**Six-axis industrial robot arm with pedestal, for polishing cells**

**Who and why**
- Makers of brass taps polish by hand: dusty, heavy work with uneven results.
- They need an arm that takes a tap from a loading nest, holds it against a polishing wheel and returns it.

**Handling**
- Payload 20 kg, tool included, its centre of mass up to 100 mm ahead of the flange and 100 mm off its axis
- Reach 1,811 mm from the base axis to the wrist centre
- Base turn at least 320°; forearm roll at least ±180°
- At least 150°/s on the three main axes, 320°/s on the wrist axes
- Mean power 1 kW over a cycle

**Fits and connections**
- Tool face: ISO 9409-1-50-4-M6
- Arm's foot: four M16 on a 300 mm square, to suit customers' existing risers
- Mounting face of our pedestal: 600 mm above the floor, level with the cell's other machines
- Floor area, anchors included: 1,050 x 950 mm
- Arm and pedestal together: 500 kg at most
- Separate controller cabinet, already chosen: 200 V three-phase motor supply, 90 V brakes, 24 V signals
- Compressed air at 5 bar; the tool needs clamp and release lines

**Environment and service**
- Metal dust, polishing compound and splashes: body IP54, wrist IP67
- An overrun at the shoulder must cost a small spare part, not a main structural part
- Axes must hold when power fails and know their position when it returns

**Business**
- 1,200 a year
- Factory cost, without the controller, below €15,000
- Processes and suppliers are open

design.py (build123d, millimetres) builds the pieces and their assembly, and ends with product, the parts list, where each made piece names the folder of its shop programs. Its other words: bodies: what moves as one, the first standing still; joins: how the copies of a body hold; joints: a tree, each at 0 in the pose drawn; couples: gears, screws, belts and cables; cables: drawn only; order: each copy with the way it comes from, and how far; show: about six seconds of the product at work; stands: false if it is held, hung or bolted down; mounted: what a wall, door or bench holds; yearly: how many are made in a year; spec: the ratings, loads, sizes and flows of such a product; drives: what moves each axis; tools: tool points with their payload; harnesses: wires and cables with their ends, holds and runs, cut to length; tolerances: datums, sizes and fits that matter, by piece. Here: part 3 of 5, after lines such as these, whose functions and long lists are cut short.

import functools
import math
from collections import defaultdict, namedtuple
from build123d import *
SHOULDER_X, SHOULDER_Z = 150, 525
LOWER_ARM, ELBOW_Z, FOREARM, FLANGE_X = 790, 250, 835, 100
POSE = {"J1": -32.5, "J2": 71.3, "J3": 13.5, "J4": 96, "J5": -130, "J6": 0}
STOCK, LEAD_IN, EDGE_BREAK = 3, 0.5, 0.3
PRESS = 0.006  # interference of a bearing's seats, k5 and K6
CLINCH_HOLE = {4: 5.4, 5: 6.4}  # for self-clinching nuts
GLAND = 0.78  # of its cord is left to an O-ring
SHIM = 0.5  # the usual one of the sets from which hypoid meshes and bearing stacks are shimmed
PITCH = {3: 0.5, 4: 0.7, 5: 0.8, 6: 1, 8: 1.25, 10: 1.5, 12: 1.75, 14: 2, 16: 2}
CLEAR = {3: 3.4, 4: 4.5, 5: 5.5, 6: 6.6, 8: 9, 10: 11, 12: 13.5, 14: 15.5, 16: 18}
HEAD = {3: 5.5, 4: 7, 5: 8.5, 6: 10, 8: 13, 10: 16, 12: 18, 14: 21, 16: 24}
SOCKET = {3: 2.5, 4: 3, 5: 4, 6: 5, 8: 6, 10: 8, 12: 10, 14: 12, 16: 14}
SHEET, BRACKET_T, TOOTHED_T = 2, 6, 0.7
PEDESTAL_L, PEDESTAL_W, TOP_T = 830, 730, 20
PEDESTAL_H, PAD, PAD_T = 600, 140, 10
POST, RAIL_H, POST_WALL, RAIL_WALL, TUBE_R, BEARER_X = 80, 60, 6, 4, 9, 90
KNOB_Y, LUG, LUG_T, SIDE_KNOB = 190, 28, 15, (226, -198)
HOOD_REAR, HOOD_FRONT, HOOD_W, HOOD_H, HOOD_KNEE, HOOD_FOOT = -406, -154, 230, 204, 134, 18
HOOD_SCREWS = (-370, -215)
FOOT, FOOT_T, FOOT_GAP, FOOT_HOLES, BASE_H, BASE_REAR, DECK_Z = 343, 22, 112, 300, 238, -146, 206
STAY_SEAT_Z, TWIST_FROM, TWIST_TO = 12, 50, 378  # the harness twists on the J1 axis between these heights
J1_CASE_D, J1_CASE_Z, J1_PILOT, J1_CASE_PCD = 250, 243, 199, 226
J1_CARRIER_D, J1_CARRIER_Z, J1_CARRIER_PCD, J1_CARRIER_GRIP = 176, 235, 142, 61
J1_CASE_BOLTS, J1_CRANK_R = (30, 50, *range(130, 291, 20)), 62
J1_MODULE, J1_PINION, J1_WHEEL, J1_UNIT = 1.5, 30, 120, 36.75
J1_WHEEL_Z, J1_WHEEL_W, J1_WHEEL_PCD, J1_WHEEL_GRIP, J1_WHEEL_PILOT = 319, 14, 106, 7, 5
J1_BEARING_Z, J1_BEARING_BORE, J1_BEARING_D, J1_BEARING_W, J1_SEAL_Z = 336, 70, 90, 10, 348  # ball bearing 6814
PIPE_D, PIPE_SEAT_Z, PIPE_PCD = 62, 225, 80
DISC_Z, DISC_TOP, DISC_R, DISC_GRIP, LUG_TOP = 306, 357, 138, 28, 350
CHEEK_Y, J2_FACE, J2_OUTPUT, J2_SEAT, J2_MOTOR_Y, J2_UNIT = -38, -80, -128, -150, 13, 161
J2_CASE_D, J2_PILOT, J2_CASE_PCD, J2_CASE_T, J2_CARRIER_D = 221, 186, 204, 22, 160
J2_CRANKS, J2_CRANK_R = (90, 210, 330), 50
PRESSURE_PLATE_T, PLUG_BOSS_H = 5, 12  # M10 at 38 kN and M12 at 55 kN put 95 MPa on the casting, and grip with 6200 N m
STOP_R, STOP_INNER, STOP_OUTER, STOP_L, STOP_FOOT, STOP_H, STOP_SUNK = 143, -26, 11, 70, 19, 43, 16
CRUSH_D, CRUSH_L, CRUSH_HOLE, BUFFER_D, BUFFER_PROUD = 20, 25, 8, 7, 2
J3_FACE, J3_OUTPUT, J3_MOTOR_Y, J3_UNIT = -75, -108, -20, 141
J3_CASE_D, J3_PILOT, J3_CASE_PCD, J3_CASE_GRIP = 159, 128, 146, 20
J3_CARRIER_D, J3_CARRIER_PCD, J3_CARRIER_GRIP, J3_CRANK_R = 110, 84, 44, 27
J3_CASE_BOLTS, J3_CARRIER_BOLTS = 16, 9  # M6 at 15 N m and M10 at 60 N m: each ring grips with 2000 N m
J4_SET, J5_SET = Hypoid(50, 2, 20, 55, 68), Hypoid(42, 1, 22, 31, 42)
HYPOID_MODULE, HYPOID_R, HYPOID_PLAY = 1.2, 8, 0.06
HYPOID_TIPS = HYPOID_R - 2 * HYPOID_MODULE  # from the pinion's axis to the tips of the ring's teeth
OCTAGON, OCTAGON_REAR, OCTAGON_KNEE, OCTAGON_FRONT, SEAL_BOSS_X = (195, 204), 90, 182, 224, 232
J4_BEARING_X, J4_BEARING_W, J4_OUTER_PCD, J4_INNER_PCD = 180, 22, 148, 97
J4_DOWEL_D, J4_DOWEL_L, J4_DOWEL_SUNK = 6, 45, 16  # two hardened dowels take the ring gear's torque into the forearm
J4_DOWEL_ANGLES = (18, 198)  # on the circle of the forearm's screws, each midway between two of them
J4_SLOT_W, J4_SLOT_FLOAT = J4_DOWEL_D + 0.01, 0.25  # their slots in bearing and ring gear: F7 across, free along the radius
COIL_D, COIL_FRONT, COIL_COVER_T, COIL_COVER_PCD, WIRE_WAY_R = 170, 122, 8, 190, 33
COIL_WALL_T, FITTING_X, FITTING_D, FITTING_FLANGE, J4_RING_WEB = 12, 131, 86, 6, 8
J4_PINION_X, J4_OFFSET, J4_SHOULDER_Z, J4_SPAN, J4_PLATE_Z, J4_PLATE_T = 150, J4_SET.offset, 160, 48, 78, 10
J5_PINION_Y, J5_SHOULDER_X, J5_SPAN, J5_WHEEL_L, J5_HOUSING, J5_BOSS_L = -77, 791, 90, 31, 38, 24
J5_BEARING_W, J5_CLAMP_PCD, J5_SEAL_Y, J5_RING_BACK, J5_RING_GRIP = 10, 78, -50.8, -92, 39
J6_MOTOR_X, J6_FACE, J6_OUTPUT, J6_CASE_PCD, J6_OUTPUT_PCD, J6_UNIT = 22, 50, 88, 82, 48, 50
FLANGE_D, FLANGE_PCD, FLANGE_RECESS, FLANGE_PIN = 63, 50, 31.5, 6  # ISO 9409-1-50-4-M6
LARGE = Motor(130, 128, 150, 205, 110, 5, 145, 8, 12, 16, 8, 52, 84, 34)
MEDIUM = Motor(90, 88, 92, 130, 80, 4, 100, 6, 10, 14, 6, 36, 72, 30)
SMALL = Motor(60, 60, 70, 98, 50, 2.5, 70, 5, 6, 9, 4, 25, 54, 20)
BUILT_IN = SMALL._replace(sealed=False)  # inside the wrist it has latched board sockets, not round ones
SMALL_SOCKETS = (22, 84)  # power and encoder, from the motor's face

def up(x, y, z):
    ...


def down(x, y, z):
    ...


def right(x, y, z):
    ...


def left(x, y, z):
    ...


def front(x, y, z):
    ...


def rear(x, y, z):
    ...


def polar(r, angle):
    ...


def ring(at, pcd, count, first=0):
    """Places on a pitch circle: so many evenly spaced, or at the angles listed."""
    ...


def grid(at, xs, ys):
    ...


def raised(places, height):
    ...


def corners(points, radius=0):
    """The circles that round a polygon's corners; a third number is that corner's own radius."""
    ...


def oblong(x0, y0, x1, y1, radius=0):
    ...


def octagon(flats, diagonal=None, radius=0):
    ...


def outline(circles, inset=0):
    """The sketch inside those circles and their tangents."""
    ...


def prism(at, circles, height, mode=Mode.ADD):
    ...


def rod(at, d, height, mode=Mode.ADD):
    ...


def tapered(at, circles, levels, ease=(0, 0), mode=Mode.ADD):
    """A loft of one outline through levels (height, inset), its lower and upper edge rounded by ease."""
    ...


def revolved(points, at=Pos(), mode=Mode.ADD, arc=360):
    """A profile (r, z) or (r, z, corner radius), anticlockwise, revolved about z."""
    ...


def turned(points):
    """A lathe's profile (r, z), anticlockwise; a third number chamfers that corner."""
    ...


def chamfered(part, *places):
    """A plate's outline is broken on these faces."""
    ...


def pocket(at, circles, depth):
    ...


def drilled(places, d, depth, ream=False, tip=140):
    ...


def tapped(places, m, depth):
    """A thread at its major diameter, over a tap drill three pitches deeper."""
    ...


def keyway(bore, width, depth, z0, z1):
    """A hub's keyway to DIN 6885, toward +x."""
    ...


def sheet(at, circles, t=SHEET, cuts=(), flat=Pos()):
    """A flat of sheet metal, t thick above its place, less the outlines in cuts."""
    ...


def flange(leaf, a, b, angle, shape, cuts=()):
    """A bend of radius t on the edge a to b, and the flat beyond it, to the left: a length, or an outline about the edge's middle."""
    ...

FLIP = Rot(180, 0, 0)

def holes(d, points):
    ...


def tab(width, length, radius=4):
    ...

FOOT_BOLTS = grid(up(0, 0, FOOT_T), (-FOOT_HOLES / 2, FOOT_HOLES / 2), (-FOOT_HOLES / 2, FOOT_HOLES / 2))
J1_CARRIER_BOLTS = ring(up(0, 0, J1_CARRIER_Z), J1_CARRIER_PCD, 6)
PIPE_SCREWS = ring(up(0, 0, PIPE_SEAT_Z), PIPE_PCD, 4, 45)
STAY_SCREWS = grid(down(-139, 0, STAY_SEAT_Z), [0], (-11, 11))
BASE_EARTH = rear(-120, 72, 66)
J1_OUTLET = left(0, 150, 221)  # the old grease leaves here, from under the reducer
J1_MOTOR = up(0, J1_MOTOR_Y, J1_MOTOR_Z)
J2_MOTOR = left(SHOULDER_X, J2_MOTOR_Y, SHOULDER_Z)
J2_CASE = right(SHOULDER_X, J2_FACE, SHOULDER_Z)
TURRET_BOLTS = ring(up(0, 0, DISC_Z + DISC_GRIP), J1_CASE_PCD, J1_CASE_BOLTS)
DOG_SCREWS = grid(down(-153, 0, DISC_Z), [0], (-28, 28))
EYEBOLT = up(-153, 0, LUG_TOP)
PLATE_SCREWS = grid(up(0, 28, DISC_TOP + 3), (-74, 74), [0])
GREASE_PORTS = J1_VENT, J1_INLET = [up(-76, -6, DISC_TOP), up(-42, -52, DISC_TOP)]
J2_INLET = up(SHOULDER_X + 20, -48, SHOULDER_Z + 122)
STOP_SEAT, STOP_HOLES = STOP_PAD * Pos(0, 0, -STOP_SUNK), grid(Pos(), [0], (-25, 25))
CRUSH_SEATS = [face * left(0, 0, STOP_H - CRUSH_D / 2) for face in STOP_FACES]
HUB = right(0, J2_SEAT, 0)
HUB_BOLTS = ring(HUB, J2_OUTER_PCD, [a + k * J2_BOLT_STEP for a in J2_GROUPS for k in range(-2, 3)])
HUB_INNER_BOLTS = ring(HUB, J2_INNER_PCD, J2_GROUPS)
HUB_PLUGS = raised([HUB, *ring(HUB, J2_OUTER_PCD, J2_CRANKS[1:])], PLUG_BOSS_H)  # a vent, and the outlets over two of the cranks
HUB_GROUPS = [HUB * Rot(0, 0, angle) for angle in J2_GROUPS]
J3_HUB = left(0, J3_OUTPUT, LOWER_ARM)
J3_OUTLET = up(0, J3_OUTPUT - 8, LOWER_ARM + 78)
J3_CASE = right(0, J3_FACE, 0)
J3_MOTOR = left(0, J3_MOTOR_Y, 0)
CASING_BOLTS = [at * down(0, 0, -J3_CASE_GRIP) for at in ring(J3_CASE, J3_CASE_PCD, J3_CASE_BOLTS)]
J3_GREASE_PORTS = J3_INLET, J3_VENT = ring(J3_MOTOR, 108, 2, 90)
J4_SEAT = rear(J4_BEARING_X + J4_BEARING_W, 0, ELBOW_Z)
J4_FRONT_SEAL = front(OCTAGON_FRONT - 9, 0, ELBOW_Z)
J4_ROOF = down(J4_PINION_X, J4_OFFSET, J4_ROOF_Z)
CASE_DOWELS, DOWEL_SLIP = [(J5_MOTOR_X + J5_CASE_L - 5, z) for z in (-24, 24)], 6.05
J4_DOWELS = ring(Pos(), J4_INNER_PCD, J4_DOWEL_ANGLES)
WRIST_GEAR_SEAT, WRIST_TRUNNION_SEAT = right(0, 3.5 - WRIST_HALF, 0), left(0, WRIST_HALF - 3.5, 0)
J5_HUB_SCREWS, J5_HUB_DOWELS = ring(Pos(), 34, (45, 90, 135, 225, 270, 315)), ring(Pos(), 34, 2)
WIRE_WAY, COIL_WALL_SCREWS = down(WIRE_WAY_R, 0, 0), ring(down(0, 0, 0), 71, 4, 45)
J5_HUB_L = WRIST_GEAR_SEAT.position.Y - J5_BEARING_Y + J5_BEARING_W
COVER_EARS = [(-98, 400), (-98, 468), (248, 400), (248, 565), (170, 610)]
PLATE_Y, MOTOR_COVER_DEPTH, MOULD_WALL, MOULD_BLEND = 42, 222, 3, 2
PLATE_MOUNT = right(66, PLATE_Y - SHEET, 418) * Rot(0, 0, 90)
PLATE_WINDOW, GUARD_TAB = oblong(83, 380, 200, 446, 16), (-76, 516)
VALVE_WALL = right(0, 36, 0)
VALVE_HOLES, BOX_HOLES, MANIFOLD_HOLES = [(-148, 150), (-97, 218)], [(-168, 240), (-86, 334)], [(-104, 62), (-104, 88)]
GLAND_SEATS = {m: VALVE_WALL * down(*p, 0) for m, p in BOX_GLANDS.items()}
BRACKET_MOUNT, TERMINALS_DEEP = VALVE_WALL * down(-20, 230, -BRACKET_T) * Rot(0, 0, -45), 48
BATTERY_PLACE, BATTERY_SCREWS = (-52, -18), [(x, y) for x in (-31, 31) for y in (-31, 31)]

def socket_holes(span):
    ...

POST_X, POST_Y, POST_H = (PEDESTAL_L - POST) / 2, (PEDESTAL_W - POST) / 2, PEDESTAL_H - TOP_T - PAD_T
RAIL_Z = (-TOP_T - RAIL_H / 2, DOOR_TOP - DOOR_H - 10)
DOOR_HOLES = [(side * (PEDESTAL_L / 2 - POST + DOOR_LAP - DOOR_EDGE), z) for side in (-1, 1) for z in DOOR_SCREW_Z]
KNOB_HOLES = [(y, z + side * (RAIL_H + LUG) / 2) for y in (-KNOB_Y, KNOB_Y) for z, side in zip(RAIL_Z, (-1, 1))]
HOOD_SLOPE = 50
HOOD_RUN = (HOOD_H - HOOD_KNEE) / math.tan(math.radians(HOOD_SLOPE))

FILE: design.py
def make_hood():
    """In the base's frame: roof, slope and end wall, between the two sides."""
    half, r = HOOD_W / 2 - SHEET, 2 * SHEET
    first, second = (r * math.tan(math.radians(a / 2)) for a in (HOOD_SLOPE, 90 - HOOD_SLOPE))
    x, slant = HOOD_REAR + HOOD_RUN + first, math.hypot(HOOD_RUN, HOOD_H - HOOD_KNEE) - first - second
    with BuildPart() as part:
        roof = sheet(up(0, 0, HOOD_H - SHEET), oblong(x, -half, HOOD_FRONT, half))
        slope = flange(roof, (x, -half), (x, half), -HOOD_SLOPE, slant)
        flange(slope, (-half, slant), (half, slant), HOOD_SLOPE - 90, HOOD_KNEE - second)
    return part.part


def hood_side(side):
    toe, low = -FOOT / 2 - 4, 2 * SHEET
    edge = [(HOOD_REAR, low), (toe, low), (toe, 30, 3), (HOOD_FRONT, 30), (HOOD_FRONT, HOOD_H), (HOOD_REAR + HOOD_RUN, HOOD_H, 4), (HOOD_REAR, HOOD_KNEE, 4)]
    with BuildPart() as part:
        wall = sheet(right(0, side * (HOOD_W - SHEET) / 2 + SHEET / 2, 0), corners(edge))
        screws = holes(CLEAR[6], [((toe + HOOD_REAR) / 2 - x, 8) for x in HOOD_SCREWS])
        flange(wall, (toe, low), (HOOD_REAR, low), -90 * side, tab(toe - HOOD_REAR, HOOD_FOOT), screws)
    return part.part


def make_hood_left_side():
    return hood_side(1)


def make_hood_right_side():
    return hood_side(-1)


# ---------------------------------------------------------------- Tool: a post with a cranked head and an air-worked mandrel

TOOL_POST_L, TOOL_FLAT, TOOL_HEAD_T, TOOL_HEAD_SCREWS = 150, 76, 15, [(0, 88), (0, 114), (0, 140)]
MANDREL = Pos(-92, 360) * Rot(0, 0, -29)
MANDREL_HOLES = grid(Pos(), [0], (-36, 18))
MANDREL_SCREWS = [MANDREL * at for at in MANDREL_HOLES]


def make_tool_post():
    pilot = FLANGE_RECESS / 2 - 0.02
    with BuildPart() as part:
        turned([(0, -5), (pilot, -5, 0.5), (pilot, 0), (32, 0, 0.5), (32, 10, 0.5), (18.5, 10), (18.5, TOOL_POST_L, 1), (0, TOOL_POST_L)])
        drilled(ring(down(0, 0, 0), FLANGE_PCD, 4, 45), CLEAR[6], 11)
        drilled(ring(down(0, 0, 0), FLANGE_PCD, [0]), FLANGE_PIN, 12, ream=True)
        pocket(right(0, -19, 0), oblong(-32, TOOL_FLAT, 32, TOOL_POST_L + 14, 11), 19)
        tapped([right(x, 0, z) for x, z in TOOL_HEAD_SCREWS], 8, 21)
    return part.part

def make_tool_head():
    """A plate with a long arm for the mandrel and a short one that rests against the loading nest."""
    edge = [(-20, TOOL_FLAT + 0.5, 3), (19, TOOL_FLAT + 0.5, 3), (34, 245, 8), (24, 285, 8), (44, 328, 5), (28, 340, 5), (-2, 288, 8), (-28, 288, 8)]
    edge += [(-66, 382, 6), (-88, 395, 6), (-127, 325, 6), (-74, 276, 8), (-112, 220, 10), (-92, 170, 10), (-24, 104, 10)]
    with BuildPart() as part:
        sheet(Pos(), corners(edge), TOOL_HEAD_T)
        drilled([up(x, y, TOOL_HEAD_T) for x, y in TOOL_HEAD_SCREWS], CLEAR[8], TOOL_HEAD_T + 1)
        drilled(raised(MANDREL_SCREWS, TOOL_HEAD_T), CLEAR[8], TOOL_HEAD_T + 1)
        chamfered(part, up(*TOOL_HEAD_SCREWS[-1], TOOL_HEAD_T), down(*TOOL_HEAD_SCREWS[-1], 0))
    return part.part


# ---------------------------------------------------------------- Bought parts


def bought(function):
    """Builds a bought part once for each size."""

    @functools.cache
    @functools.wraps(function)
    def built(*sizes):
        with BuildPart() as part:
            function(*sizes)
        return part.part

    return built


def hexagon(flats):
    return corners([polar(flats / math.sqrt(3), 60 * k) for k in range(6)])


def band(r0, r1, z0, z1, mode=Mode.ADD):
    revolved([(r0, z0), (r1, z0), (r1, z1), (r0, z1)], mode=mode)


def thread(at, m, length, male=False, pitch=None):
    return {"male": male, "d": m, "pitch": pitch or PITCH[m], "from": list(at.position), "to": list((at * Pos(0, 0, -length)).position)}


def groove(bore, cord, z, way):
    """An O-ring's groove in a face: 22% of the cord is squeezed."""
    band(bore / 2 - 0.1 * cord, bore / 2 + 1.3 * cord, *sorted((z, z + way * GLAND * cord)), Mode.SUBTRACT)


@bought
def make_cap_screw(m, length):
    revolved([(0, -length), (m / 2 - 0.4, -length), (m / 2, 0.4 - length), (m / 2, 0), (HEAD[m] / 2, 0), (HEAD[m] / 2, 0.9 * m), (0.44 * HEAD[m], m), (0, m)])
    prism(up(0, 0, 0.45 * m), hexagon(SOCKET[m]), m, Mode.SUBTRACT)


@bought
def make_button_screw(m, length):
    r, key = {4: (3.8, 2.5), 5: (4.75, 3), 6: (5.25, 4)}[m]
    revolved([(0, -length), (m / 2, -length), (m / 2, 0), (r, 0), (r, 0.1 * m), (0.5 * r, 0.55 * m), (0, 0.55 * m)])
    prism(up(0, 0, 0.22 * m), hexagon(key), m, Mode.SUBTRACT)


@bought
def make_nut(m, flats, height):
    prism(Pos(), hexagon(flats), height)
    rod(Pos(), m, height, Mode.SUBTRACT)


@bought
def make_washer(bore, d, t):
    band(bore / 2, d / 2, 0, t)


@bought
def make_key(width, length):
    prism(Pos(), [(0, (width - length) / 2, width / 2), (0, (length - width) / 2, width / 2)], width)


@bought
def make_dowel(d, length):
    revolved([(0, 0), (0.4 * d, 0), (d / 2, 0.6), (d / 2, length - 0.6), (0.4 * d, length), (0, length)])


@bought
def make_o_ring(bore, cord):
    Torus((bore + cord) / 2, cord / 2)


@bought
def make_laid_o_ring(cord, *circles):
    """As it lies in a groove along that outline."""
    path = outline(list(circles)).outer_wire()
    sweep(Plane(path @ 0, z_dir=path % 0) * outline([(0, 0, cord / 2)]), path)


@bought
def make_lip_seal(bore, d, width):
    a, b = bore / 2 - 0.3, d / 2 + 0.1  # lip and rubber case as they are before fitting
    revolved([(a, 0.5), (a + 2, 0.5), (a + 2.5, width - 1.5), (b - 1.5, width - 1.5), (b - 1.5, 0), (b, 0), (b, width), (a + 1, width), (a, 2)])


def raceway(r, width, gap=0):
    return [(r + gap, 0), (r + gap, 0.35 * width), (r + gap + 0.15 * width, width / 2), (r + gap, 0.65 * width), (r + gap, width)]


@bought
def make_inner_ring(bore, d, width):
    revolved([(bore / 2, 0), *raceway(0.34 * bore + 0.16 * d, width), (bore / 2, width)])


@bought
def make_outer_ring(bore, d, width):
    revolved([(d / 2, 0), (d / 2, width), *raceway(0.34 * bore + 0.16 * d, width, 0.04)[::-1]])


def j4_dowel_slots(height):
    """The fitting's nose centres the piece, and the dowels only drive it. Its maker cuts the slots soft, and grinds their flanks hard, true to the bore."""
    for angle in J4_DOWEL_ANGLES:
        ends = [(*polar(J4_INNER_PCD / 2 + side * J4_SLOT_FLOAT, angle), J4_SLOT_W / 2) for side in (-1, 1)]
        prism(Pos(), ends, height, Mode.SUBTRACT)


@bought
def make_j4_inner_ring():
    revolved([(40, 0), *raceway(57, J4_BEARING_W), (40, J4_BEARING_W)])
    rod(ring(Pos(), J4_INNER_PCD, 10), CLEAR[5], J4_BEARING_W, Mode.SUBTRACT)
    j4_dowel_slots(J4_BEARING_W)


@bought
def make_j4_outer_ring():
    revolved([(82.5, 0), (82.5, J4_BEARING_W), *raceway(57, J4_BEARING_W, 0.04)[::-1]])
    rod(ring(Pos(), J4_OUTER_PCD, 10), CLEAR[5], J4_BEARING_W, Mode.SUBTRACT)
    rod(ring(up(0, 0, 16.5), J4_OUTER_PCD, 10), 9.5, 6, Mode.SUBTRACT)


POWER_SOCKET = {LARGE: down(-12, 82, 160), MEDIUM: rear(-16, 58, 112), SMALL: left(0, 36, SMALL_SOCKETS[0]), BUILT_IN: down(-6, 34.5, SMALL.length)}
ENCODER_SOCKET = {LARGE: down(18, 76, 160), MEDIUM: rear(-14, 54, 142), SMALL: left(0, 36, SMALL_SOCKETS[1]), BUILT_IN: down(6, 34.5, SMALL.length)}


def motor_cord(m):
    return 1.5 if m.frame == SMALL.frame else 2


def motor_key(m):
    """Width, depth in the shaft and length, to DIN 6885."""
    return (3, 1.8, 16) if m.shaft <= 10 else (5, 3, 18)


@bought
def make_stator(m):
    prism(Pos(), octagon(m.frame, m.pcd + 1.6 * m.screw, 1), m.flange)
    prism(Pos(), octagon(m.frame, m.corner, 3), m.stator)
    revolved([(0, -m.pilot_h), (m.pilot / 2 - 0.5, -m.pilot_h), (m.pilot / 2 - 0.01, 0.5 - m.pilot_h), (m.pilot / 2 - 0.01, 0), (0, 0)])
    rod(ring(Pos(), m.pcd, 4, 45), CLEAR[m.screw], m.flange, Mode.SUBTRACT)
    rod(up(0, 0, -m.pilot_h), 1.5 * m.shaft + 0.06, m.length, Mode.SUBTRACT)
    rod(up(0, 0, m.flange + 4), 0.6 * m.frame + 1, m.stator - 2 * m.flange - 8, Mode.SUBTRACT)
    groove(m.pilot + 1, motor_cord(m), 0, 1)
    if m is SMALL:
        rod(POWER_SOCKET[m], 18, -8)


@bought
def make_rotor(m):
    rod(up(0, 0, -m.collar), 1.5 * m.shaft, m.length + m.collar + 6)
    rod(up(0, 0, m.flange + 4.05), 0.6 * m.frame, m.stator - 2 * m.flange - 8.1)
    rod(up(0, 0, m.stator + 4), 0.62 * m.frame, 4)
    rod(up(0, 0, m.length + 6), 0.6 * m.cap, 1.5)
    rod(Pos(), m.shaft, -m.reach)
    width, depth, length = motor_key(m)
    add(front(m.shaft / 2 - depth, 0, -(m.collar + m.reach) / 2) * make_key(width, length), mode=Mode.SUBTRACT)
    if m.frame == SMALL.frame:
        rod(up(0, 0, -m.reach), 3, 11, Mode.SUBTRACT)
    else:
        rod(up(0, 0, -m.reach), 10, -14)


@bought
def make_brake(m):
    prism(up(0, 0, m.stator), octagon(m.frame, m.corner, 3), m.length - m.stator)
    rod(up(0, 0, m.stator), 1.5 * m.shaft + 2, m.length, Mode.SUBTRACT)
    rod(up(0, 0, m.stator + 3.8), 0.62 * m.frame + 2, 4.4, Mode.SUBTRACT)
    if m is LARGE:
        prism(up(0, 0, 172), oblong(-25, 60, 25, 95, 4), 28)
        rod(POWER_SOCKET[m], 24, -14)
        rod(ENCODER_SOCKET[m], 13, -14)
    elif m is MEDIUM:
        prism(up(0, 0, 101), oblong(-11, 40, 11, 69, 4), 22)
        rod(POWER_SOCKET[m], 18, -8)
    elif m is SMALL:
        rod(ENCODER_SOCKET[m], 13, -8)


@bought
def make_encoder(m):
    tapered(up(0, 0, m.length), octagon(m.cap, radius=6), [(0, 0), (m.cap_h, 1.5)], (0, 3))
    rod(up(0, 0, m.length), 0.6 * m.cap + 4, 10, Mode.SUBTRACT)
    if m is MEDIUM:
        prism(up(0, 0, 134), oblong(-9, 30, 9, 62, 3), 16)
        rod(ENCODER_SOCKET[m], 13, -8)
    elif not m.sealed:
        prism(up(0, 0, m.length), oblong(-12.5, 22, 12.5, 39, 1), 11)
        prism(POWER_SOCKET[m], oblong(-5.1, -3.6, 5.1, 3.6), -6.2, Mode.SUBTRACT)  # Micro-Fit 2x3
        prism(ENCODER_SOCKET[m], oblong(-5.1, -2.6, 5.1, 2.6), -4.7, Mode.SUBTRACT)  # DF11, 8 ways


J1_CASE_HOLES = ring(up(0, 0, DISC_Z), J1_CASE_PCD, J1_CASE_BOLTS)
SLEEVE_HOLES = ring(up(0, 0, J1_WHEEL_Z), J1_WHEEL_PCD, 6)


def main_bearing(r, z0, z1, gap=0):
    """The line between a reducer's carrier and case, with the land between its two angular bearings."""
    return [(r + gap, z0), (r + gap, z0 + 12), (r + gap + 6, z0 + 18), (r + gap + 6, z1 - 18), (r + gap, z1 - 12), (r + gap, z1)]


def crank_ways(at, r, angles, length):
    rod(ring(at, 2 * r, angles), 8, length, Mode.SUBTRACT)


@bought
def make_j1_case():
    r, pilot = J1_CASE_D / 2, J1_PILOT / 2 - 0.01
    outside = [(r - 4, J1_CASE_Z), (r - 4, 256), (r, 257), (r, DISC_Z), (pilot, DISC_Z), (pilot, DISC_Z + 5)]
    revolved(outside + main_bearing(J1_CARRIER_D / 2, J1_CASE_Z, DISC_Z + 5, 0.04)[::-1])
    rod(J1_CASE_HOLES, 10, -22, Mode.SUBTRACT)
    groove(202, 3, DISC_Z, -1)


@bought
def make_j1_carrier():
    r, top = J1_CARRIER_D / 2 - 0.01, DISC_Z + 5
    revolved([(35.5, J1_CARRIER_Z), (r, J1_CARRIER_Z), *main_bearing(r, J1_CASE_Z, top)[1:], (40.04, top), (40.04, 279.95), (35.5, 279.95)])
    rod(J1_CARRIER_BOLTS, CLEAR[14], 80, Mode.SUBTRACT)
    rod(raised(J1_CARRIER_BOLTS, J1_CARRIER_GRIP), 23, 20, Mode.SUBTRACT)
    crank_ways(up(0, 0, J1_CARRIER_Z), J1_CRANK_R, (90, 270), 80)
    groove(105, 3, J1_CARRIER_Z, 1)
    groove(165, 2, J1_CARRIER_Z, 1)


@bought
def make_j1_sleeve():
    z, top = J1_WHEEL_Z, J1_WHEEL_Z + J1_WHEEL_PILOT
    revolved([(33, 280), (40, 280), (40, z - 7.5), (58, z - 7.5), (58, z), (42.99, z), (42.99, top - LEAD_IN), (42.49, top), (33, top)])
    rod(SLEEVE_HOLES, 5, -8, Mode.SUBTRACT)


J2_OUTPUT_Z = J2_FACE - J2_OUTPUT
J2_OUTER_HOLES, J2_INNER_HOLES = ([up(0, 0, J2_OUTPUT_Z) * HUB.inverse() * at for at in places] for places in (HUB_BOLTS, HUB_INNER_BOLTS))


@bought
def make_j2_case():
    r, pilot = J2_CASE_D / 2, J2_PILOT / 2 - 0.01
    outside = [(pilot, -24), (pilot, 0), (r, 0), (r, J2_CASE_T), (pilot, J2_CASE_T), (pilot, 40)]
    revolved(outside + main_bearing(J2_CARRIER_D / 2, -24, 40, 0.04)[::-1])
    rod(ring(Pos(), J2_CASE_PCD, 16), CLEAR[10], J2_CASE_T, Mode.SUBTRACT)
    groove(186.5, 2, 0, 1)


@bought
def make_j2_carrier():
    r = J2_CARRIER_D / 2 - 0.01
    revolved([(18, -30), (r, -30), *main_bearing(r, -24, 40)[1:-1], (r, J2_OUTPUT_Z), (18, J2_OUTPUT_Z)])
    rod(J2_OUTER_HOLES, 10, -22, Mode.SUBTRACT)
    rod(J2_INNER_HOLES, 12, -22, Mode.SUBTRACT)
    crank_ways(up(0, 0, -30), J2_CRANK_R, J2_CRANKS, 80)
    rod(ring(up(0, 0, J2_OUTPUT_Z), 2 * J2_CRANK_R, J2_CRANKS), 36, -4, Mode.SUBTRACT)
    groove(145, 3, J2_OUTPUT_Z, -1)


@bought
def make_input_gear(m, d, end):
    """A reducer's input gear on the motor's shaft, with z counted from the motor's face."""
    revolved([(m.shaft / 2, m.collar), (d / 2, m.collar), (d / 2, end), (13, end), (13, m.reach + 1), (m.shaft / 2, m.reach + 1)])
    keyway(m.shaft, 5, 2.3, m.collar, m.reach + 1)


J3_OUTPUT_Z = J3_FACE - J3_OUTPUT
J3_CASE_HOLES = [at * down(0, 0, 0) for at in ring(Pos(), J3_CASE_PCD, J3_CASE_BOLTS)]


@bought
def make_j3_case():
    pilot = J3_PILOT / 2 - 0.01
    revolved([(pilot, -27), (pilot, 0), (J3_CASE_D / 2, 0), (J3_CASE_D / 2, 18), (pilot, 18), (pilot, 26), *main_bearing(J3_CARRIER_D / 2, -27, 26, 0.04)[::-1]])
    rod(J3_CASE_HOLES, 6, -18, Mode.SUBTRACT)
    groove(130, 2, 0, 1)


@bought
def make_j3_carrier():
    r = J3_CARRIER_D / 2 - 0.01
    revolved([(17, -32), (r, -32), *main_bearing(r, -27, 26)[1:-1], (r, J3_OUTPUT_Z), (17, J3_OUTPUT_Z)])
    rod(ring(up(0, 0, -32), J3_CARRIER_PCD, J3_CARRIER_BOLTS, -90), CLEAR[10], 70, Mode.SUBTRACT)
    rod(ring(up(0, 0, J3_OUTPUT_Z - J3_CARRIER_GRIP), J3_CARRIER_PCD, J3_CARRIER_BOLTS, -90), 17.5, -30, Mode.SUBTRACT)
    crank_ways(up(0, 0, -32), J3_CRANK_R, J2_CRANKS, 70)
    groove(100, 2, J3_OUTPUT_Z, -1)


def hypoid_gap(height):
    """Half the width of a gap along the pinion's axis, at that height over the pitch line."""
    return math.pi * HYPOID_MODULE / 4 + HYPOID_PLAY / 4 + height * math.tan(math.radians(20))


def hypoid_lead(gears):
    return math.pi * HYPOID_MODULE * gears.starts


def face_teeth(gears, tips):
    """The spiral gaps in a hypoid ring's face."""
    rolling, pitch_z = HYPOID_MODULE * gears.teeth / 2, tips - HYPOID_MODULE
    radii = [gears.inner - 1 + (gears.outer - gears.inner + 2) * k / 4 for k in range(5)]

    def flank(shift):
        return [polar(r, -math.degrees(math.asin(gears.offset / r) + (math.sqrt(r * r - gears.offset**2) + shift) / rolling)) for r in radii]

    with BuildPart(mode=Mode.PRIVATE) as gap:
        for height in (-1.2 * HYPOID_MODULE, 1.2 * HYPOID_MODULE):
            a, b = flank(hypoid_gap(height)), flank(-hypoid_gap(height))
            with BuildSketch(Plane.XY.offset(pitch_z + height)):
                with BuildLine():
                    Spline(a)
                    Line(a[-1], b[-1])
                    Spline(b[::-1])
                    Line(b[0], a[0])
                make_face()
        loft(ruled=True)
    with PolarLocations(0, gears.teeth):
        add(gap.part, mode=Mode.SUBTRACT)


def pinion_head(gears, z0, z1):
    """A hypoid pinion's teeth, which wind round it like a worm's; a crest crosses +x at z = 0."""
    lead, pitch_r = hypoid_lead(gears), HYPOID_R - HYPOID_MODULE
    flank = [(pitch_r + height, hypoid_gap(height)) for height in (1.2 * HYPOID_MODULE, -1.2 * HYPOID_MODULE)]
    with BuildPart(mode=Mode.PRIVATE) as turn:
        with BuildLine():
            path = Helix(lead, lead, pitch_r, lefthand=True)
        sweep(Rot(90, 0, 0) * outline(corners(flank + [(r, -z) for r, z in flank[::-1]])), path, is_frenet=True)
    pitch = lead / gears.starts
    with BuildPart(mode=Mode.PRIVATE) as head:
        rod(up(0, 0, z0) * Rot(0, 0, 100), 2 * HYPOID_R, z1 - z0)
        for k in range(math.floor((z0 - lead) / pitch), math.ceil(z1 / pitch)):
            add(Pos(0, 0, (k + 0.5) * pitch) * turn.part, mode=Mode.SUBTRACT)
    add(head.part)


@bought
def make_j4_ring_gear():
    tips, (*_, inner, outer) = J4_BEARING_X - J4_PINION_X - HYPOID_TIPS, J4_SET
    revolved([(40, SHIM), (56, SHIM), (56, 1), (outer, 1), (outer, tips), (inner, tips), (inner, J4_RING_WEB), (40, J4_RING_WEB)])
    rod(ring(Pos(), J4_INNER_PCD, 10), CLEAR[5], J4_RING_WEB, Mode.SUBTRACT)
    j4_dowel_slots(J4_RING_WEB)
    face_teeth(J4_SET, tips)


@bought
def make_j4_hypoid_pinion():
    """z runs down from the shoulder of its bearings."""
    neck, seat = [(0, -23), (9, -23), (9, -4), (11, -4), (11, -SHIM)], 8.5 + PRESS / 2
    revolved([*neck, (seat, -SHIM), (seat, J4_SPAN - 1), (7, J4_SPAN - 1), (7, 69), (6, 69), (6, 78), (0, 78)])
    add(front(4, 0, 58.5) * make_key(5, 18), mode=Mode.SUBTRACT)
    pinion_head(J4_SET, -42, -23)


@bought
def make_j5_ring_gear():
    """z runs inward from its back; the boss clamps the bearing's inner ring."""
    tips, (*_, inner, outer) = J5_PINION_Y - HYPOID_TIPS - J5_RING_BACK, J5_SET
    reach = WRIST_GEAR_SEAT.position.Y - J5_RING_BACK
    boss, web = reach - J5_HUB_L - SHIM, tips - 3
    revolved([(0, 0), (outer, 0), (outer, tips), (inner, tips), (inner, web), (25, web), (25, boss), (11.99, boss), (11.99, boss + 4), (11.5, boss + 4.5), (0, boss + 4.5)])
    rod(J5_HUB_SCREWS, CLEAR[6], boss, Mode.SUBTRACT)
    rod(J5_HUB_SCREWS, 10.5, reach - J5_RING_GRIP, Mode.SUBTRACT)
    rod(J5_HUB_DOWELS, DOWEL_SLIP, boss, Mode.SUBTRACT)
    face_teeth(J5_SET, tips)


J5_WHEEL_KEY, J5_SHANK = front(3.2, 0, J5_SPAN + J5_WHEEL_L / 2), J5_SPAN + J5_WHEEL_L + 7


@bought
def make_j5_hypoid_pinion():
    """z runs back from the shoulder of its bearings."""
    seat = 6 + PRESS / 2
    shank = [(seat, J5_SPAN - 1), (5, J5_SPAN - 1), (5, J5_SHANK - 8), (4, J5_SHANK - 8), (4, J5_SHANK), (0, J5_SHANK)]
    revolved([(0, -3), (8.2, -3), (8.2, -SHIM), (seat, -SHIM), *shank])
    add(J5_WHEEL_KEY * make_key(3, 16), mode=Mode.SUBTRACT)
    pinion_head(J5_SET, -22, -3)


J6_OUTPUT_HOLES = ring(up(0, 0, J6_OUTPUT - J6_FACE), J6_OUTPUT_PCD, 8, 22.5)


@bought
def make_j6_case():
    race = [(r, z + 16) for r, z in raceway(30, 19, 0.04)]
    revolved([(25.5, -6), (35.99, -6), (35.99, 0), (46.5, 0), (46.5, 20), (36, 20), (36, 35), *race[::-1], (25.5, 16)])
    rod(ring(Pos(), J6_CASE_PCD, 8, 22.5), CLEAR[5], 20, Mode.SUBTRACT)
    groove(72.5, 1, 0, 1)


@bought
def make_flexspline():
    race, top = [(r, z + 16) for r, z in raceway(30, 19)[1:-1]], J6_OUTPUT - J6_FACE
    revolved([(24.4, -5), (25, -5), (25, 17), (30, 17), *race, (30, top), (12, top), (12, top - 4), (0, top - 4), (0, 20), (24.4, 20)])
    rod(J6_OUTPUT_HOLES, 4, -11, Mode.SUBTRACT)


@bought
def make_wave_generator():
    revolved([(4.5, SMALL.collar), (10, SMALL.collar), (10, 24), (24, 24), (24, 34), (1.7, 34), (1.7, 25.5), (4.5, 25.5)])
    keyway(SMALL.shaft, 3, 1.4, SMALL.collar, 25.5)


@bought
def make_plug(m, head, height):
    rod(Pos(), m, -8)
    rod(Pos(), head, height)
    prism(up(0, 0, height - 3), hexagon(m / 2), 3, Mode.SUBTRACT)


@bought
def make_grease_nipple():
    revolved([(0, -6), (4, -6), (4, 4), (2.3, 6), (2.3, 7.5), (3.25, 9, 1), (2.2, 12), (0, 12)])
    prism(Pos(), hexagon(11), 4)


@bought
def make_eyebolt():
    rod(Pos(), 8, -13)
    revolved([(0, 0), (10, 0), (10, 3), (5, 8), (0, 8)])
    with Locations(right(0, 0, 19)):
        Torus(14, 4)


@bought
def make_buffer():
    """It takes a touch at jogging speed, and has room to give until the cam meets the crush block."""
    rod(Pos(), BUFFER_D, CRUSH_HOLE + BUFFER_PROUD)


@bought
def make_door_knob():
    revolved([(0, -12), (3, -12), (3, 0), (7, 0), (7, 6), (10, 6, 1), (10, 14, 2), (0, 14)])
    rod(ring(up(0, 0, 6), 21, 12), 2.5, 8, Mode.SUBTRACT)


@bought
def make_cable_tie():
    """As it lies over the crest of the arm's cable cover, through its slots and round the harness."""
    side = [(18.7, -34, 17), (18.7, -6, 2), (12.7, 0, 4)]
    loop = corners(side + [(-x, y, r) for x, y, r in side[::-1]])
    prism(up(0, 0, -1.8), [(x, y, r + 1.2) for x, y, r in loop], 3.6)
    prism(up(0, 0, -1.8), loop, 3.6, Mode.SUBTRACT)


@bought
def make_pipe_grommet():
    """Slit to go round the harness, which its neck grips; its skirt wipes the bore of the J1 pipe."""
    neck = TWIST_TO - DISC_TOP + 1
    outside = [(26, -8), (28.1, -7), (26, -5), (26, 0), (23, 0), (23, BRACKET_T), (26, BRACKET_T), (26, 9), (15, 12), (15, neck)]
    revolved([*outside, (9.5, neck), (9.5, neck - 8), (18, 0), (24, -8)])


@bought
def make_wire_grommet():
    revolved([(3.3, 0), (5.1, 0), (5.1, 8), (6, 8), (6, 10), (3.3, 10)])


@bought
def make_tie_mount():
    prism(Pos(), oblong(-8, -11, 8, 11, 3), 9)
    rod(Pos(), CLEAR[5], 9, Mode.SUBTRACT)
    rod(up(0, 0, 2), 10.5, 9, Mode.SUBTRACT)
    prism(up(0, 0, 5), oblong(-9, -4, 9, 4), 2, Mode.SUBTRACT)


HOSE_HOLES = grid(Pos(), (8, -8), [0])


@bought
def make_hose_grommet():
    revolved([(0, 0), (26.7, 0, 2), (26.7, 10), (28, 10), (28, 12), (0, 12)])
    rod(HOSE_HOLES, 5.9, 12, Mode.SUBTRACT)


@bought
def make_edge_trim():
    prism(Pos(), PLATE_WINDOW, SHEET)
    for z in (-1.5, SHEET):
        prism(up(0, 0, z), [(x, y, r + 4) for x, y, r in PLATE_WINDOW], 1.5)
    prism(up(0, 0, -1.5), [(x, y, r - 1.5) for x, y, r in PLATE_WINDOW], SHEET + 3, Mode.SUBTRACT)


@bought
def make_clinch_nut(m, d):
    revolved([(m / 2, -0.9), (CLINCH_HOLE[m] / 2, -0.9), (CLINCH_HOLE[m] / 2, 0), (d / 2, 0), (d / 2, 2), (m / 2, 2)])


@bought
def make_air_fitting(m, flats):
    rod(Pos(), m, -m)
    prism(Pos(), hexagon(flats), 5)
    rod(Pos(), 10, 17)
    rod(up(0, 0, -m), 0.5 * m, 30, Mode.SUBTRACT)


@bought
def make_panel_socket(span):
    half = span / 2
    prism(Pos(), oblong(-21.5, -half - 5, 21.5, half + 5, 4), 4.5)
    prism(Pos(), oblong(-21, 5.5 - half, 21, half - 5.5, 4), 29)
    prism(Pos(), oblong(-17, 12 - half, 17, half - 12, 3), -16)
    prism(up(0, 0, 14), oblong(-18, 8.5 - half, 18, half - 8.5, 2), 16, Mode.SUBTRACT)
    for side in (-1, 1):
        for x in (-25, 21):
            prism(front(x, side * (half - 15.5), 24), [(0, 0, 5), (side * 5, 12, 3)], 4)
    rod([Pos(*p) for p in socket_holes(span)], CLEAR[4], 4.5, Mode.SUBTRACT)


CELLS = grid(up(0, 0, -38), (-13.4, 13.4), (-13.4, 13.4))


@bought
def make_battery_box():
    prism(Pos(), oblong(-36, -36, 36, 36, 5), 4)
    prism(up(0, 0, -42), oblong(-28.6, -28.6, 28.6, 28.6, 14), 54)
    rod(CELLS, 26.2, 60, Mode.SUBTRACT)
    rod([Pos(*p) for p in BATTERY_SCREWS], CLEAR[4], 4, Mode.SUBTRACT)
    rod(up(0, 0, 12), 4, -10, Mode.SUBTRACT)


@bought
def make_battery_cap():
    tapered(Pos(), oblong(-28.6, -28.6, 28.6, 28.6, 14), [(0, 0), (4, 0.5)], (0, 1.5))
    rod(Pos(), CLEAR[4], 4, Mode.SUBTRACT)


@bought
def make_cell():
    revolved([(0, 0), (13, 0), (13, 48.5), (3.5, 48.5), (3.5, 50), (0, 50)])


@bought
def make_wrist_socket():
    prism(Pos(), oblong(-15.5, -24, 15.5, 24, 4), 4)
    prism(Pos(), oblong(-13, -12, 13, 12, 4), 33)
    rod(front(0, 0, 20), 23, 24)
    prism(Pos(), oblong(-12, -8, 12, 8, 7.5), -4)
    rod(grid(Pos(), [0], (-18, 18)), CLEAR[5], 4, Mode.SUBTRACT)


@bought
def make_tool_socket():
    rod(Pos(), 20, -12)
    prism(Pos(), hexagon(25), 3)
    rod(Pos(), 23, 16)
    band(8, 9.5, 5, 16, Mode.SUBTRACT)


SHELL_SPOUT = front(28, 0, 15)


@bought
def make_back_shell():
    """It screws onto the socket's tail over a seal, and its gland's three-hole insert closes on the cables' jackets."""
    revolved([(0, 7.5), (10, 7.5), (10, 0), (12, 0), (12, 24, 4), (0, 24)])
    rod(SHELL_SPOUT, 12, -24)
    prism(SHELL_SPOUT * Pos(0, 0, -2), hexagon(14), -9)


@bought
def make_cable_gland(m, flats, cable_d):
    revolved([(0, -8), (m / 2, -8), (m / 2, 5), (flats / 2, 5), (flats / 2, m + 8, 4), (0, m + 8)])
    prism(Pos(), hexagon(flats), 3.5)
    prism(up(0, 0, 8), hexagon(flats + 0.2), 7)
    rod(up(0, 0, -8), cable_d + 0.1, m + 16, Mode.SUBTRACT)


VALVE_INLETS = [rear(-160, 22, z) for z in (196, 214)]
VALVE_OUTLETS = [front(-85, 8, z) for z in (186, 204)]


@bought
def make_valve_block():
    """In the elbow's frame."""
    prism(VALVE_WALL, oblong(-160, 142, -85, 226, 2), 6)
    prism(VALVE_WALL, corners([(-140, 142), (-85, 142), (-85, 211), (-104, 211), (-104, 226), (-160, 226), (-160, 180), (-140, 172)], 2), 46)
    for z in (160, 178, 196):
        prism(VALVE_WALL * Pos(0, z, 43), oblong(-170, -0.6, -80, 0.6), 4, Mode.SUBTRACT)
    rod([VALVE_WALL * Pos(*p) for p in VALVE_HOLES], CLEAR[4], 6, Mode.SUBTRACT)
    rod(VALVE_INLETS + VALVE_OUTLETS, 5, -7, Mode.SUBTRACT)


@bought
def make_terminal_box():
    """In the elbow's frame."""
    tapered(VALVE_WALL, oblong(-177, 229, -76, 345, 5), [(0, 0), (66, 1)], (0, 3))
    prism(VALVE_WALL * Pos(0, 0, 50), oblong(-178, 228, -75, 346, 6), 3)
    prism(VALVE_WALL * Pos(0, 0, 3), oblong(-160, 248, -94, 326, 4), 60, Mode.SUBTRACT)
    prism(VALVE_WALL * Pos(0, 0, TERMINALS_DEEP), oblong(-139, 246, -115, 328), 10)
    for m, seat in GLAND_SEATS.items():
        rod(seat, m + 8, -8)
        rod(seat, m, -8, Mode.SUBTRACT)
    rod([VALVE_WALL * Pos(*p) for p in BOX_HOLES], CLEAR[4], 6, Mode.SUBTRACT)
    rod([VALVE_WALL * Pos(*p, 6) for p in BOX_HOLES], 9, 62, Mode.SUBTRACT)


MANDREL_PORTS = grid(right(0, -56, -13), (-6.5, 6.5), [0])


@bought
def make_mandrel():
    """Its pad lies on z = 0, and it reaches along y."""
    prism(left(0, -56, -13), oblong(-13, -13, 13, 13, 4), 86)
    revolved([(0, 30), (11, 30), (11, 46), (16, 50), (16, 112), (12, 112), (12, 160), (0, 160)], left(0, 0, -13))
    rod(MANDREL_HOLES, 8, -12, Mode.SUBTRACT)
    rod(MANDREL_PORTS, 5, -7, Mode.SUBTRACT)


@bought
def make_tap_body():
    revolved([(0, 0), (20, 0, 1), (20, 160, 2), (0, 160)])
    tapered(up(0, 0, 34) * Rot(0, -118, 0), oblong(-8, -14, 8, 14, 6), [(0, 0), (128, 2)], (0, 3))
    rod(Pos(), 24, 60, Mode.SUBTRACT)
    rod(up(0, 0, 70), 35, 90, Mode.SUBTRACT)



BASE = Pos(0, 0, PEDESTAL_H) * Rot(0, 0, 90)
TURRET = BASE * Rot(0, 0, POSE["J1"])
ARM = TURRET * Pos(SHOULDER_X, 0, SHOULDER_Z) * Rot(0, POSE["J2"], 0)
ELBOW = ARM * Pos(0, 0, LOWER_ARM) * Rot(0, POSE["J3"], 0)
FORE = ELBOW * Pos(0, 0, ELBOW_Z) * Rot(POSE["J4"], 0, 0)
WRIST = FORE * Pos(FOREARM, 0, 0) * Rot(0, -POSE["J5"], 0)
HAND = WRIST * Rot(POSE["J6"], 0, 0)
FRAME = {"base": BASE, "turret": TURRET, "lower arm": ARM, "elbow": ELBOW, "forearm": FORE, "wrist": WRIST, "flange": HAND}
FRAME |= {"J1 centre gear": TURRET, "J1 rotor": TURRET, "J2 rotor": TURRET, "J3 rotor": ELBOW, "J4 pinion": ELBOW, "J4 rotor": ELBOW}
FRAME |= {"J5 pinion": FORE, "J5 idler": FORE, "J5 rotor": FORE, "J6 rotor": WRIST}
# Cap screws are of class 12.9. Earth screws are zinc-plated and go in dry, on toothed washers and bare spots.
PATCH = "nylon patch"  # locks the screws that touch plastics; the others get anaerobic thread lock, which also seals them in oil rooms

# ---------------------------------------------------------------- Order of assembly: each step places copies on a body

PLACES, BODIES, JOINS, ORDER, SPECS = defaultdict(list), {body: [] for body in FRAME}, [], [], {}


def point(at):
    return [round(v, 4) for v in at.position]


def way(at, sign=1):
    return [round(v * sign, 7) for v in Plane(at).z_dir]


def place(body, name, at):
    PLACES[name].append(FRAME[body] * at)
    BODIES[body].append(f"{name}-{len(PLACES[name])}")
    return BODIES[body][-1]


def put(body, name, places, travel=30, along=None, join=None):
    """Copies that come in from their own +z (from -z if travel is negative), or from that of another place."""
    places = places if isinstance(places, list) else [places]
    copies = [place(body, name, at) for at in places]
    ORDER.append({"put": copies, "from": way(FRAME[body] * (places[0] if along is None else along), math.copysign(1, travel)), "travel": abs(travel)})
    if join:
        JOINS.extend([copy, *join] for copy in copies)
    return copies[0]


def with_it(body, name, at, join=None):
    """Another part of the bought unit of the last step."""
    ORDER[-1]["put"].append(place(body, name, at))
    if join:
        JOINS.append([ORDER[-1]["put"][-1], *join])


def screws(body, m, length, places, grip=0, head="Cap", depth=4, lock="thread lock"):
    name = f"{head} screw M{m}x{length}, {lock}"
    SPECS[name] = f"{'ISO4762' if head == 'Cap' else 'ISO7380'} M{m}x{length}"
    put(body, name, raised(places, grip), length + depth)


def o_ring(body, bore, cord, face, side, along=None):
    """In the groove that lies on that side of the face."""
    name = f"O-ring {bore}x{cord}"
    SPECS[name] = f"ORING {bore}x{cord}"
    put(body, name, face * Pos(0, 0, side * GLAND * cord / 2), 12, along)


def as_group(name, steps, frame, along, travel):
    """The last steps are built on the bench, and go in as one."""
    ORDER[-steps:] = [{"group": name, "steps": ORDER[-steps:]}, {"put": [f"@{name}"], "from": way(frame * along), "travel": travel}]


def motor(axis, body, m, seat, phase=0):
    """A servo motor with its O-ring and key: three steps. It gives the shaft's place, with z into the work."""
    size, rotor = {LARGE: "Large", MEDIUM: "Medium", SMALL: "Small", BUILT_IN: "Wrist"}[m], seat * Rot(0, 0, phase)
    put(body, f"{size} motor stator", seat)
    with_it(f"{axis} rotor", f"{size} motor rotor", rotor)
    with_it(body, f"{size} motor brake", seat)
    with_it(body, f"{size} motor encoder", seat)
    o_ring(body, m.pilot + 1, motor_cord(m), seat, 1, seat * FLIP)
    width, depth, length = motor_key(m)
    put(f"{axis} rotor", f"Key {width}x{width}x{length}", rotor * front(m.shaft / 2 - depth, 0, -(m.collar + m.reach) / 2), 6)
    return rotor * FLIP


def motor_screws(body, m, seat, beyond=0):
    screws(body, m.screw, {8: 25, 6: 20, 5: 14}[m.screw], ring(seat, m.pcd, 4, 45), m.flange, depth=m.length + beyond)


def tie_mounts(body, places, travel=12):
    put(body, "Tie mount", places, travel)
    screws(body, 5, 8, places, 2, "Button", travel)


def pinion_nut(body, m, shaft):
    put(body, "Washer M10", shaft * Pos(0, 0, m.reach + 1))
    put(body, "Pinion nut, thread lock", shaft * Pos(0, 0, m.reach + 3))


def motor_pinion(axis, shaft):
    """The spur pinion on a small motor: three steps."""
    put(f"{axis} rotor", "J4 pinion", shaft)
    put(f"{axis} rotor", "Shaft end washer", shaft * Pos(0, 0, 33))
    screws(f"{axis} rotor", 3, 16, [shaft], 34.5)


def earth_screw(body, at):
    put(body, "Toothed washer M5", at, 8)
    return put(body, "Earth screw", at * Pos(0, 0, TOOTHED_T), 14)


def bonding_screws(body, places, head="Cap"):
    """Their toothed washers bite through the coat of a cover that the harness runs in."""
    put(body, "Toothed washer M6", raised(places, SHEET), 8)
    screws(body, 6, 12, places, SHEET + TOOTHED_T, head)


def bearing(size, outer_body, inner_body, at, travel, housing=None, shaft=None):
    put(outer_body, f"Bearing {size} outer ring", at, travel, join=housing and (housing, "press"))
    with_it(inner_body, f"Bearing {size} inner ring", at, join=shaft and (shaft, "press"))


def meshed(phase, count, other, line):
    """The angle of a tooth on the other gear, which lies in the direction line from one with a tooth at phase."""
    return line + 180 + 180 / other - (phase - line) * count / other


def screwed_in(gears, wheel, spindle):
    """The angle at which a hypoid pinion on that spindle has its teeth in the gaps of the ring at wheel."""
    along, facing = Plane(wheel.inverse() * spindle).z_dir, -Plane(spindle.inverse() * wheel).z_dir
    reach = (spindle.position - wheel.position).dot(Plane(spindle).z_dir)
    turned_by = math.atan2(facing.Y, facing.X) - math.atan2(along.Y, along.X) * gears.teeth / gears.starts
    return (math.degrees(turned_by) - 360 * reach / hypoid_lead(gears)) % 360


# Pedestal, welded upside down on its top
put("base", "Pedestal top", Pos())
POSTS = [Pos(x * POST_X, y * POST_Y, -TOP_T - POST_H) * Rot(0, 0, 90 * k) for k, (x, y) in enumerate([(1, 1), (-1, 1), (-1, -1), (1, -1)])]
UPENDED = Rot(0, 0, 90) * down(0, 0, POST_H)  # every other post, so that all threads face the side doors
put("base", "Post", [at * UPENDED if k % 2 else at for k, at in enumerate(POSTS)], -8, join=("Pedestal top-1", "weld"))

for level in RAIL_Z:
    for k, side in enumerate((1, -1)):
        rail = put("base", "Long rail", front(POST - PEDESTAL_L / 2, side * POST_Y, level), side * 100, left(0, 0, 0))
        JOINS += [[rail, f"Post-{2 * k + n}", "weld"] for n in (1, 2)]
        rail = put("base", "Cross rail", left(side * POST_X, POST - PEDESTAL_W / 2, level), side * 100, front(0, 0, 0))
        JOINS += [[rail, f"Post-{n}", "weld"] for n in (k + 1, 4 - k)]
put("base", "Cross rail", grid(left(0, POST - PEDESTAL_W / 2, -TOP_T - RAIL_H / 2), (-BEARER_X, BEARER_X), [0]), 80, FLIP, ("Pedestal top-1", "weld"))
for k, post in enumerate(POSTS):
    put("base", "Floor pad", post * Pos(0, 0, -PAD_T), 150, post * front(0, 0, 0), (f"Post-{k + 1}", "weld"))
END_WALLS = [Rot(0, 0, turn) * right(0, -PEDESTAL_L / 2, 0) for turn in (90, 270)]
for k, wall in enumerate(END_WALLS):
    for n, p in enumerate(KNOB_HOLES):
        put("base", "Door lug", wall * Pos(*p, -LUG_T), 20, join=(f"Cross rail-{1 + k + 2 * (n % 2)}", "weld"))
for wall in END_WALLS:
    put("base", "End door", wall)
    put("base", "Door knob", [wall * Pos(*p, SHEET) for p in KNOB_HOLES], 16)
for wall in (Rot(0, 0, turn) * right(0, -PEDESTAL_W / 2, 0) for turn in (0, 180)):
    put("base", "Side door", wall)
    put("base", "Door knob", wall * Pos(*SIDE_KNOB, SHEET), 16)
    put("base", "Knob nut, thread lock", wall * Pos(*SIDE_KNOB) * FLIP, 14)
    as_group(f"side door {len(PLACES['Side door'])}", 3, BASE, wall, 30)
    screws("base", 6, 10, [wall * Pos(*p) for p in DOOR_HOLES], SHEET, "Button")

# Base and J1
put("base", "Base", Pos())
put("base", "Cable stay", Pos(), -70)
screws("base", 5, 16, STAY_SCREWS, BRACKET_T)
BASE_EARTH_SCREW = earth_screw("base", BASE_EARTH)
as_group("base", 5, BASE, Pos(), 30)
put("base", "Washer M16", FOOT_BOLTS)
screws("base", 16, 45, FOOT_BOLTS, 3)
o_ring("base", PIPE_D, 2, up(0, 0, PIPE_SEAT_Z), -1)
put("base", "J1 pipe", up(0, 0, PIPE_SEAT_Z), 40)
screws("base", 5, 12, PIPE_SCREWS, 4)
o_ring("base", 105, 3, up(0, 0, J1_CARRIER_Z), 1)
o_ring("base", 165, 2, up(0, 0, J1_CARRIER_Z), 1)
put("base", "J1 reducer carrier", Pos(), 140)
with_it("turret", "J1 reducer case", Pos())
with_it("J1 centre gear", "J1 reducer sleeve", Pos())
screws("base", 14, 85, J1_CARRIER_BOLTS, J1_CARRIER_GRIP)
put("J1 centre gear", "J1 centre gear", up(0, 0, J1_WHEEL_Z))
bearing("6814", "turret", "J1 centre gear", up(0, 0, J1_BEARING_Z), 15, shaft="J1 centre gear-1")
as_group("J1 centre gear", 2, TURRET, Pos(), 50)
screws("J1 centre gear", 5, 12, SLEEVE_HOLES, J1_WHEEL_GRIP)
o_ring("turret", 202, 3, up(0, 0, DISC_Z), -1)
put("turret", "Turret", Pos())
put("turret", "Lip seal 62x80x8", up(0, 0, J1_SEAL_Z), -50, join=("Turret-1", "press"))
put("turret", "Stop dog", up(-153, 0, DISC_Z), -20)
screws("turret", 8, 30, DOG_SCREWS, 16)
as_group("turret", 4, TURRET, Pos(), 130)
JOINS.append(["Turret-1", "Bearing 6814 outer ring-1", "glue"])  # it slides over the ring, on retaining compound of medium strength
screws("turret", 10, 45, TURRET_BOLTS)
put("turret", "Back plate", Pos())
put("turret", "Edge trim", right(0, PLATE_Y, 0), 8, join=("Back plate-1", "snap"))
put("turret", "Clinch nut", PLATE_MOUNT * down(0, 0, -SHEET), 6, join=("Back plate-1", "press"))
put("turret", "Clinch nut M4", [right(x, PLATE_Y - SHEET, z) for x, z in COVER_EARS], 6, join=("Back plate-1", "press"))
tie_mounts("turret", [PLATE_MOUNT])
as_group("back plate", 6, TURRET, Pos(), 300)
screws("turret", 6, 12, PLATE_SCREWS, SHEET)
J1_SHAFT = motor("J1", "turret", LARGE, J1_MOTOR, meshed(0, J1_WHEEL, J1_PINION, 90))
put("J1 rotor", "J1 pinion", J1_SHAFT, 65)
pinion_nut("J1 rotor", LARGE, J1_SHAFT)
as_group("J1 motor", 6, TURRET, J1_MOTOR, 75)
motor_screws("turret", LARGE, J1_MOTOR)
put("turret", "Eyebolt", EYEBOLT, 16)
put("turret", "Grease plug", J1_VENT, 12)
put("turret", "Grease nipple", [J1_INLET, J2_INLET], 12)
put("base", "Oil plug", J1_OUTLET, 12)

# J2
o_ring("turret", 186.5, 2, J2_CASE, 1)
put("turret", "J2 reducer case", J2_CASE, 40)
with_it("lower arm", "J2 reducer carrier", right(0, J2_FACE, 0))
screws("turret", 10, 40, ring(J2_CASE, J2_CASE_PCD, 16), J2_CASE_T)
put("turret", "Stop block", STOP_SEAT)
for at in CRUSH_SEATS:
    block = put("turret", "Crush block", STOP_SEAT * at, 8, join=("Stop block-1", "press"))
    put("turret", "Stop buffer", STOP_SEAT * at * Pos(0, 0, CRUSH_L - CRUSH_HOLE), 12, join=(block, "glue"))
as_group("J2 stop", 5, TURRET, STOP_SEAT, 30)
screws("turret", 10, 30, [STOP_SEAT * at for at in STOP_HOLES], STOP_FOOT - 10)
# The hub's bolt holes lie inside this O-ring: its face takes anaerobic flange sealant round each of them
o_ring("lower arm", 145, 3, right(0, J2_OUTPUT, 0), -1)
put("lower arm", "Lower arm", Pos(), 50, HUB)
put("lower arm", "Pressure plate", HUB_GROUPS, 80)
screws("lower arm", 10, 45, HUB_BOLTS, PRESSURE_PLATE_T)
screws("lower arm", 12, 45, HUB_INNER_BOLTS, PRESSURE_PLATE_T)
put("lower arm", "Grease plug", HUB_PLUGS)
J2_SHAFT = motor("J2", "turret", LARGE, J2_MOTOR)
put("J2 rotor", "J2 reducer input gear", J2_SHAFT, 65)
pinion_nut("J2 rotor", LARGE, J2_SHAFT)
as_group("J2 motor", 6, TURRET, J2_MOTOR, 95)
motor_screws("turret", LARGE, J2_MOTOR)

# J3
o_ring("lower arm", 100, 2, J3_HUB, 1)
put("elbow", "J3 reducer case", J3_CASE, -20)
with_it("lower arm", "J3 reducer carrier", right(0, J3_FACE, LOWER_ARM))
screws("lower arm", 10, 65, ring(J3_HUB, J3_CARRIER_PCD, J3_CARRIER_BOLTS, 90), J3_CARRIER_GRIP)
o_ring("elbow", 130, 2, J3_CASE, 1, J3_MOTOR)
put("elbow", "Elbow casing", Pos(), 50, J3_MOTOR)
put("elbow", "Washer M6", CASING_BOLTS, 42)
screws("elbow", 6, 35, CASING_BOLTS, 1.6)
put("elbow", "Grease plug", J3_VENT, 12)
put("elbow", "Grease nipple", J3_INLET, 12)
put("lower arm", "Grease plug", J3_OUTLET, 12)
J3_SEAT = J3_MOTOR * Rot(0, 0, 90)
J3_SHAFT = motor("J3", "elbow", MEDIUM, J3_SEAT)
put("J3 rotor", "J3 reducer input gear", J3_SHAFT, 50)
pinion_nut("J3 rotor", MEDIUM, J3_SHAFT)
as_group("J3 motor", 6, ELBOW, J3_MOTOR, 60)
motor_screws("elbow", MEDIUM, J3_MOTOR)

# J4
put("elbow", "J4 bearing outer ring", J4_SEAT, 120)
with_it("forearm", "J4 bearing inner ring", FOREARM_ROOT := rear(J4_BEARING_X + J4_BEARING_W, 0, 0))
screws("elbow", 5, 30, ring(J4_SEAT, J4_OUTER_PCD, 10), 16.5)
put("elbow", "Lip seal 110x130x8", J4_FRONT_SEAL, 25, join=("Elbow casing-1", "press"))
put("forearm", "Forearm", Pos())
put("forearm", "Wear sleeve", rear(OCTAGON_FRONT, 0, 0), join=("Forearm-1", "press"))
put("forearm", "J4 dowel", [FOREARM_ROOT * at for at in raised(J4_DOWELS, -J4_DOWEL_SUNK)], 20, join=("Forearm-1", "press"))
as_group("forearm", 3, FORE, front(0, 0, 0), 70)
J4_RING, J4_PIPE, COIL_WALL = FOREARM_ROOT * Pos(0, 0, J4_BEARING_W), front(FITTING_X, 0, 0), front(COIL_FRONT, 0, 0)
put("forearm", "J4 ring shim", J4_RING, 100)
put("forearm", "J4 ring gear", J4_RING, 100)
put("forearm", "Pipe fitting", J4_PIPE)
o_ring("forearm", 77.5, 1.5, J4_PIPE * Pos(0, 0, 76), 0)
put("forearm", "J4 pipe", J4_PIPE, 140, join=("Pipe fitting-1", "press"))
put("forearm", "Hose grommet", J4_PIPE * Pos(0, 0, 116), 14, join=("J4 pipe-1", "press"))
as_group("J4 pipe", 4, FORE, rear(0, 0, 0), 175)
screws("forearm", 5, 50, ring(J4_RING, J4_INNER_PCD, 10), J4_RING_WEB + FITTING_FLANGE)  # class 12.9, crosswise, to 9 N m
o_ring("forearm", 83, 1.5, J4_PIPE, 1, J4_RING)
put("forearm", "Coil wall", COIL_WALL, -60)
screws("forearm", 4, 16, [COIL_WALL * at for at in COIL_WALL_SCREWS], head="Button")
put("forearm", "Wire grommet", COIL_WALL * WIRE_WAY * Pos(1, 0, -8), 12, join=("Coil wall-1", "press"))
put("elbow", "Lip seal 150x170x8", rear(COIL_FRONT + 9, 0, ELBOW_Z), 50, join=("Elbow casing-1", "press"))
J4_SPINDLE = down(J4_PINION_X, J4_OFFSET, J4_SHOULDER_Z)
J4_PHASE = screwed_in(J4_SET, FORE * J4_RING, ELBOW * J4_SPINDLE)
J4_SHANK = J4_SPINDLE * Rot(0, 0, J4_PHASE)
put("J4 pinion", "J4 hypoid pinion", J4_SHANK, 130)
put("J4 pinion", "Shim 17x22", J4_SPINDLE * Pos(0, 0, -SHIM), 90)
for depth in (0, 10, 28, 38):
    if depth == 28:
        put("J4 pinion", "Inner spacer", J4_SPINDLE * Pos(0, 0, 20), 70)
        put("elbow", "Outer spacer", J4_SPINDLE * Pos(0, 0, 20), 70)
    bearing("7003", "elbow", "J4 pinion", J4_SPINDLE * Pos(0, 0, depth), 90, "Elbow casing-1", "J4 hypoid pinion-1")
put("J4 pinion", "Key 5x5x18", J4_SHANK * front(4, 0, 58.5), 6)
as_group("J4 pinion", 9, ELBOW, J4_ROOF, 130)
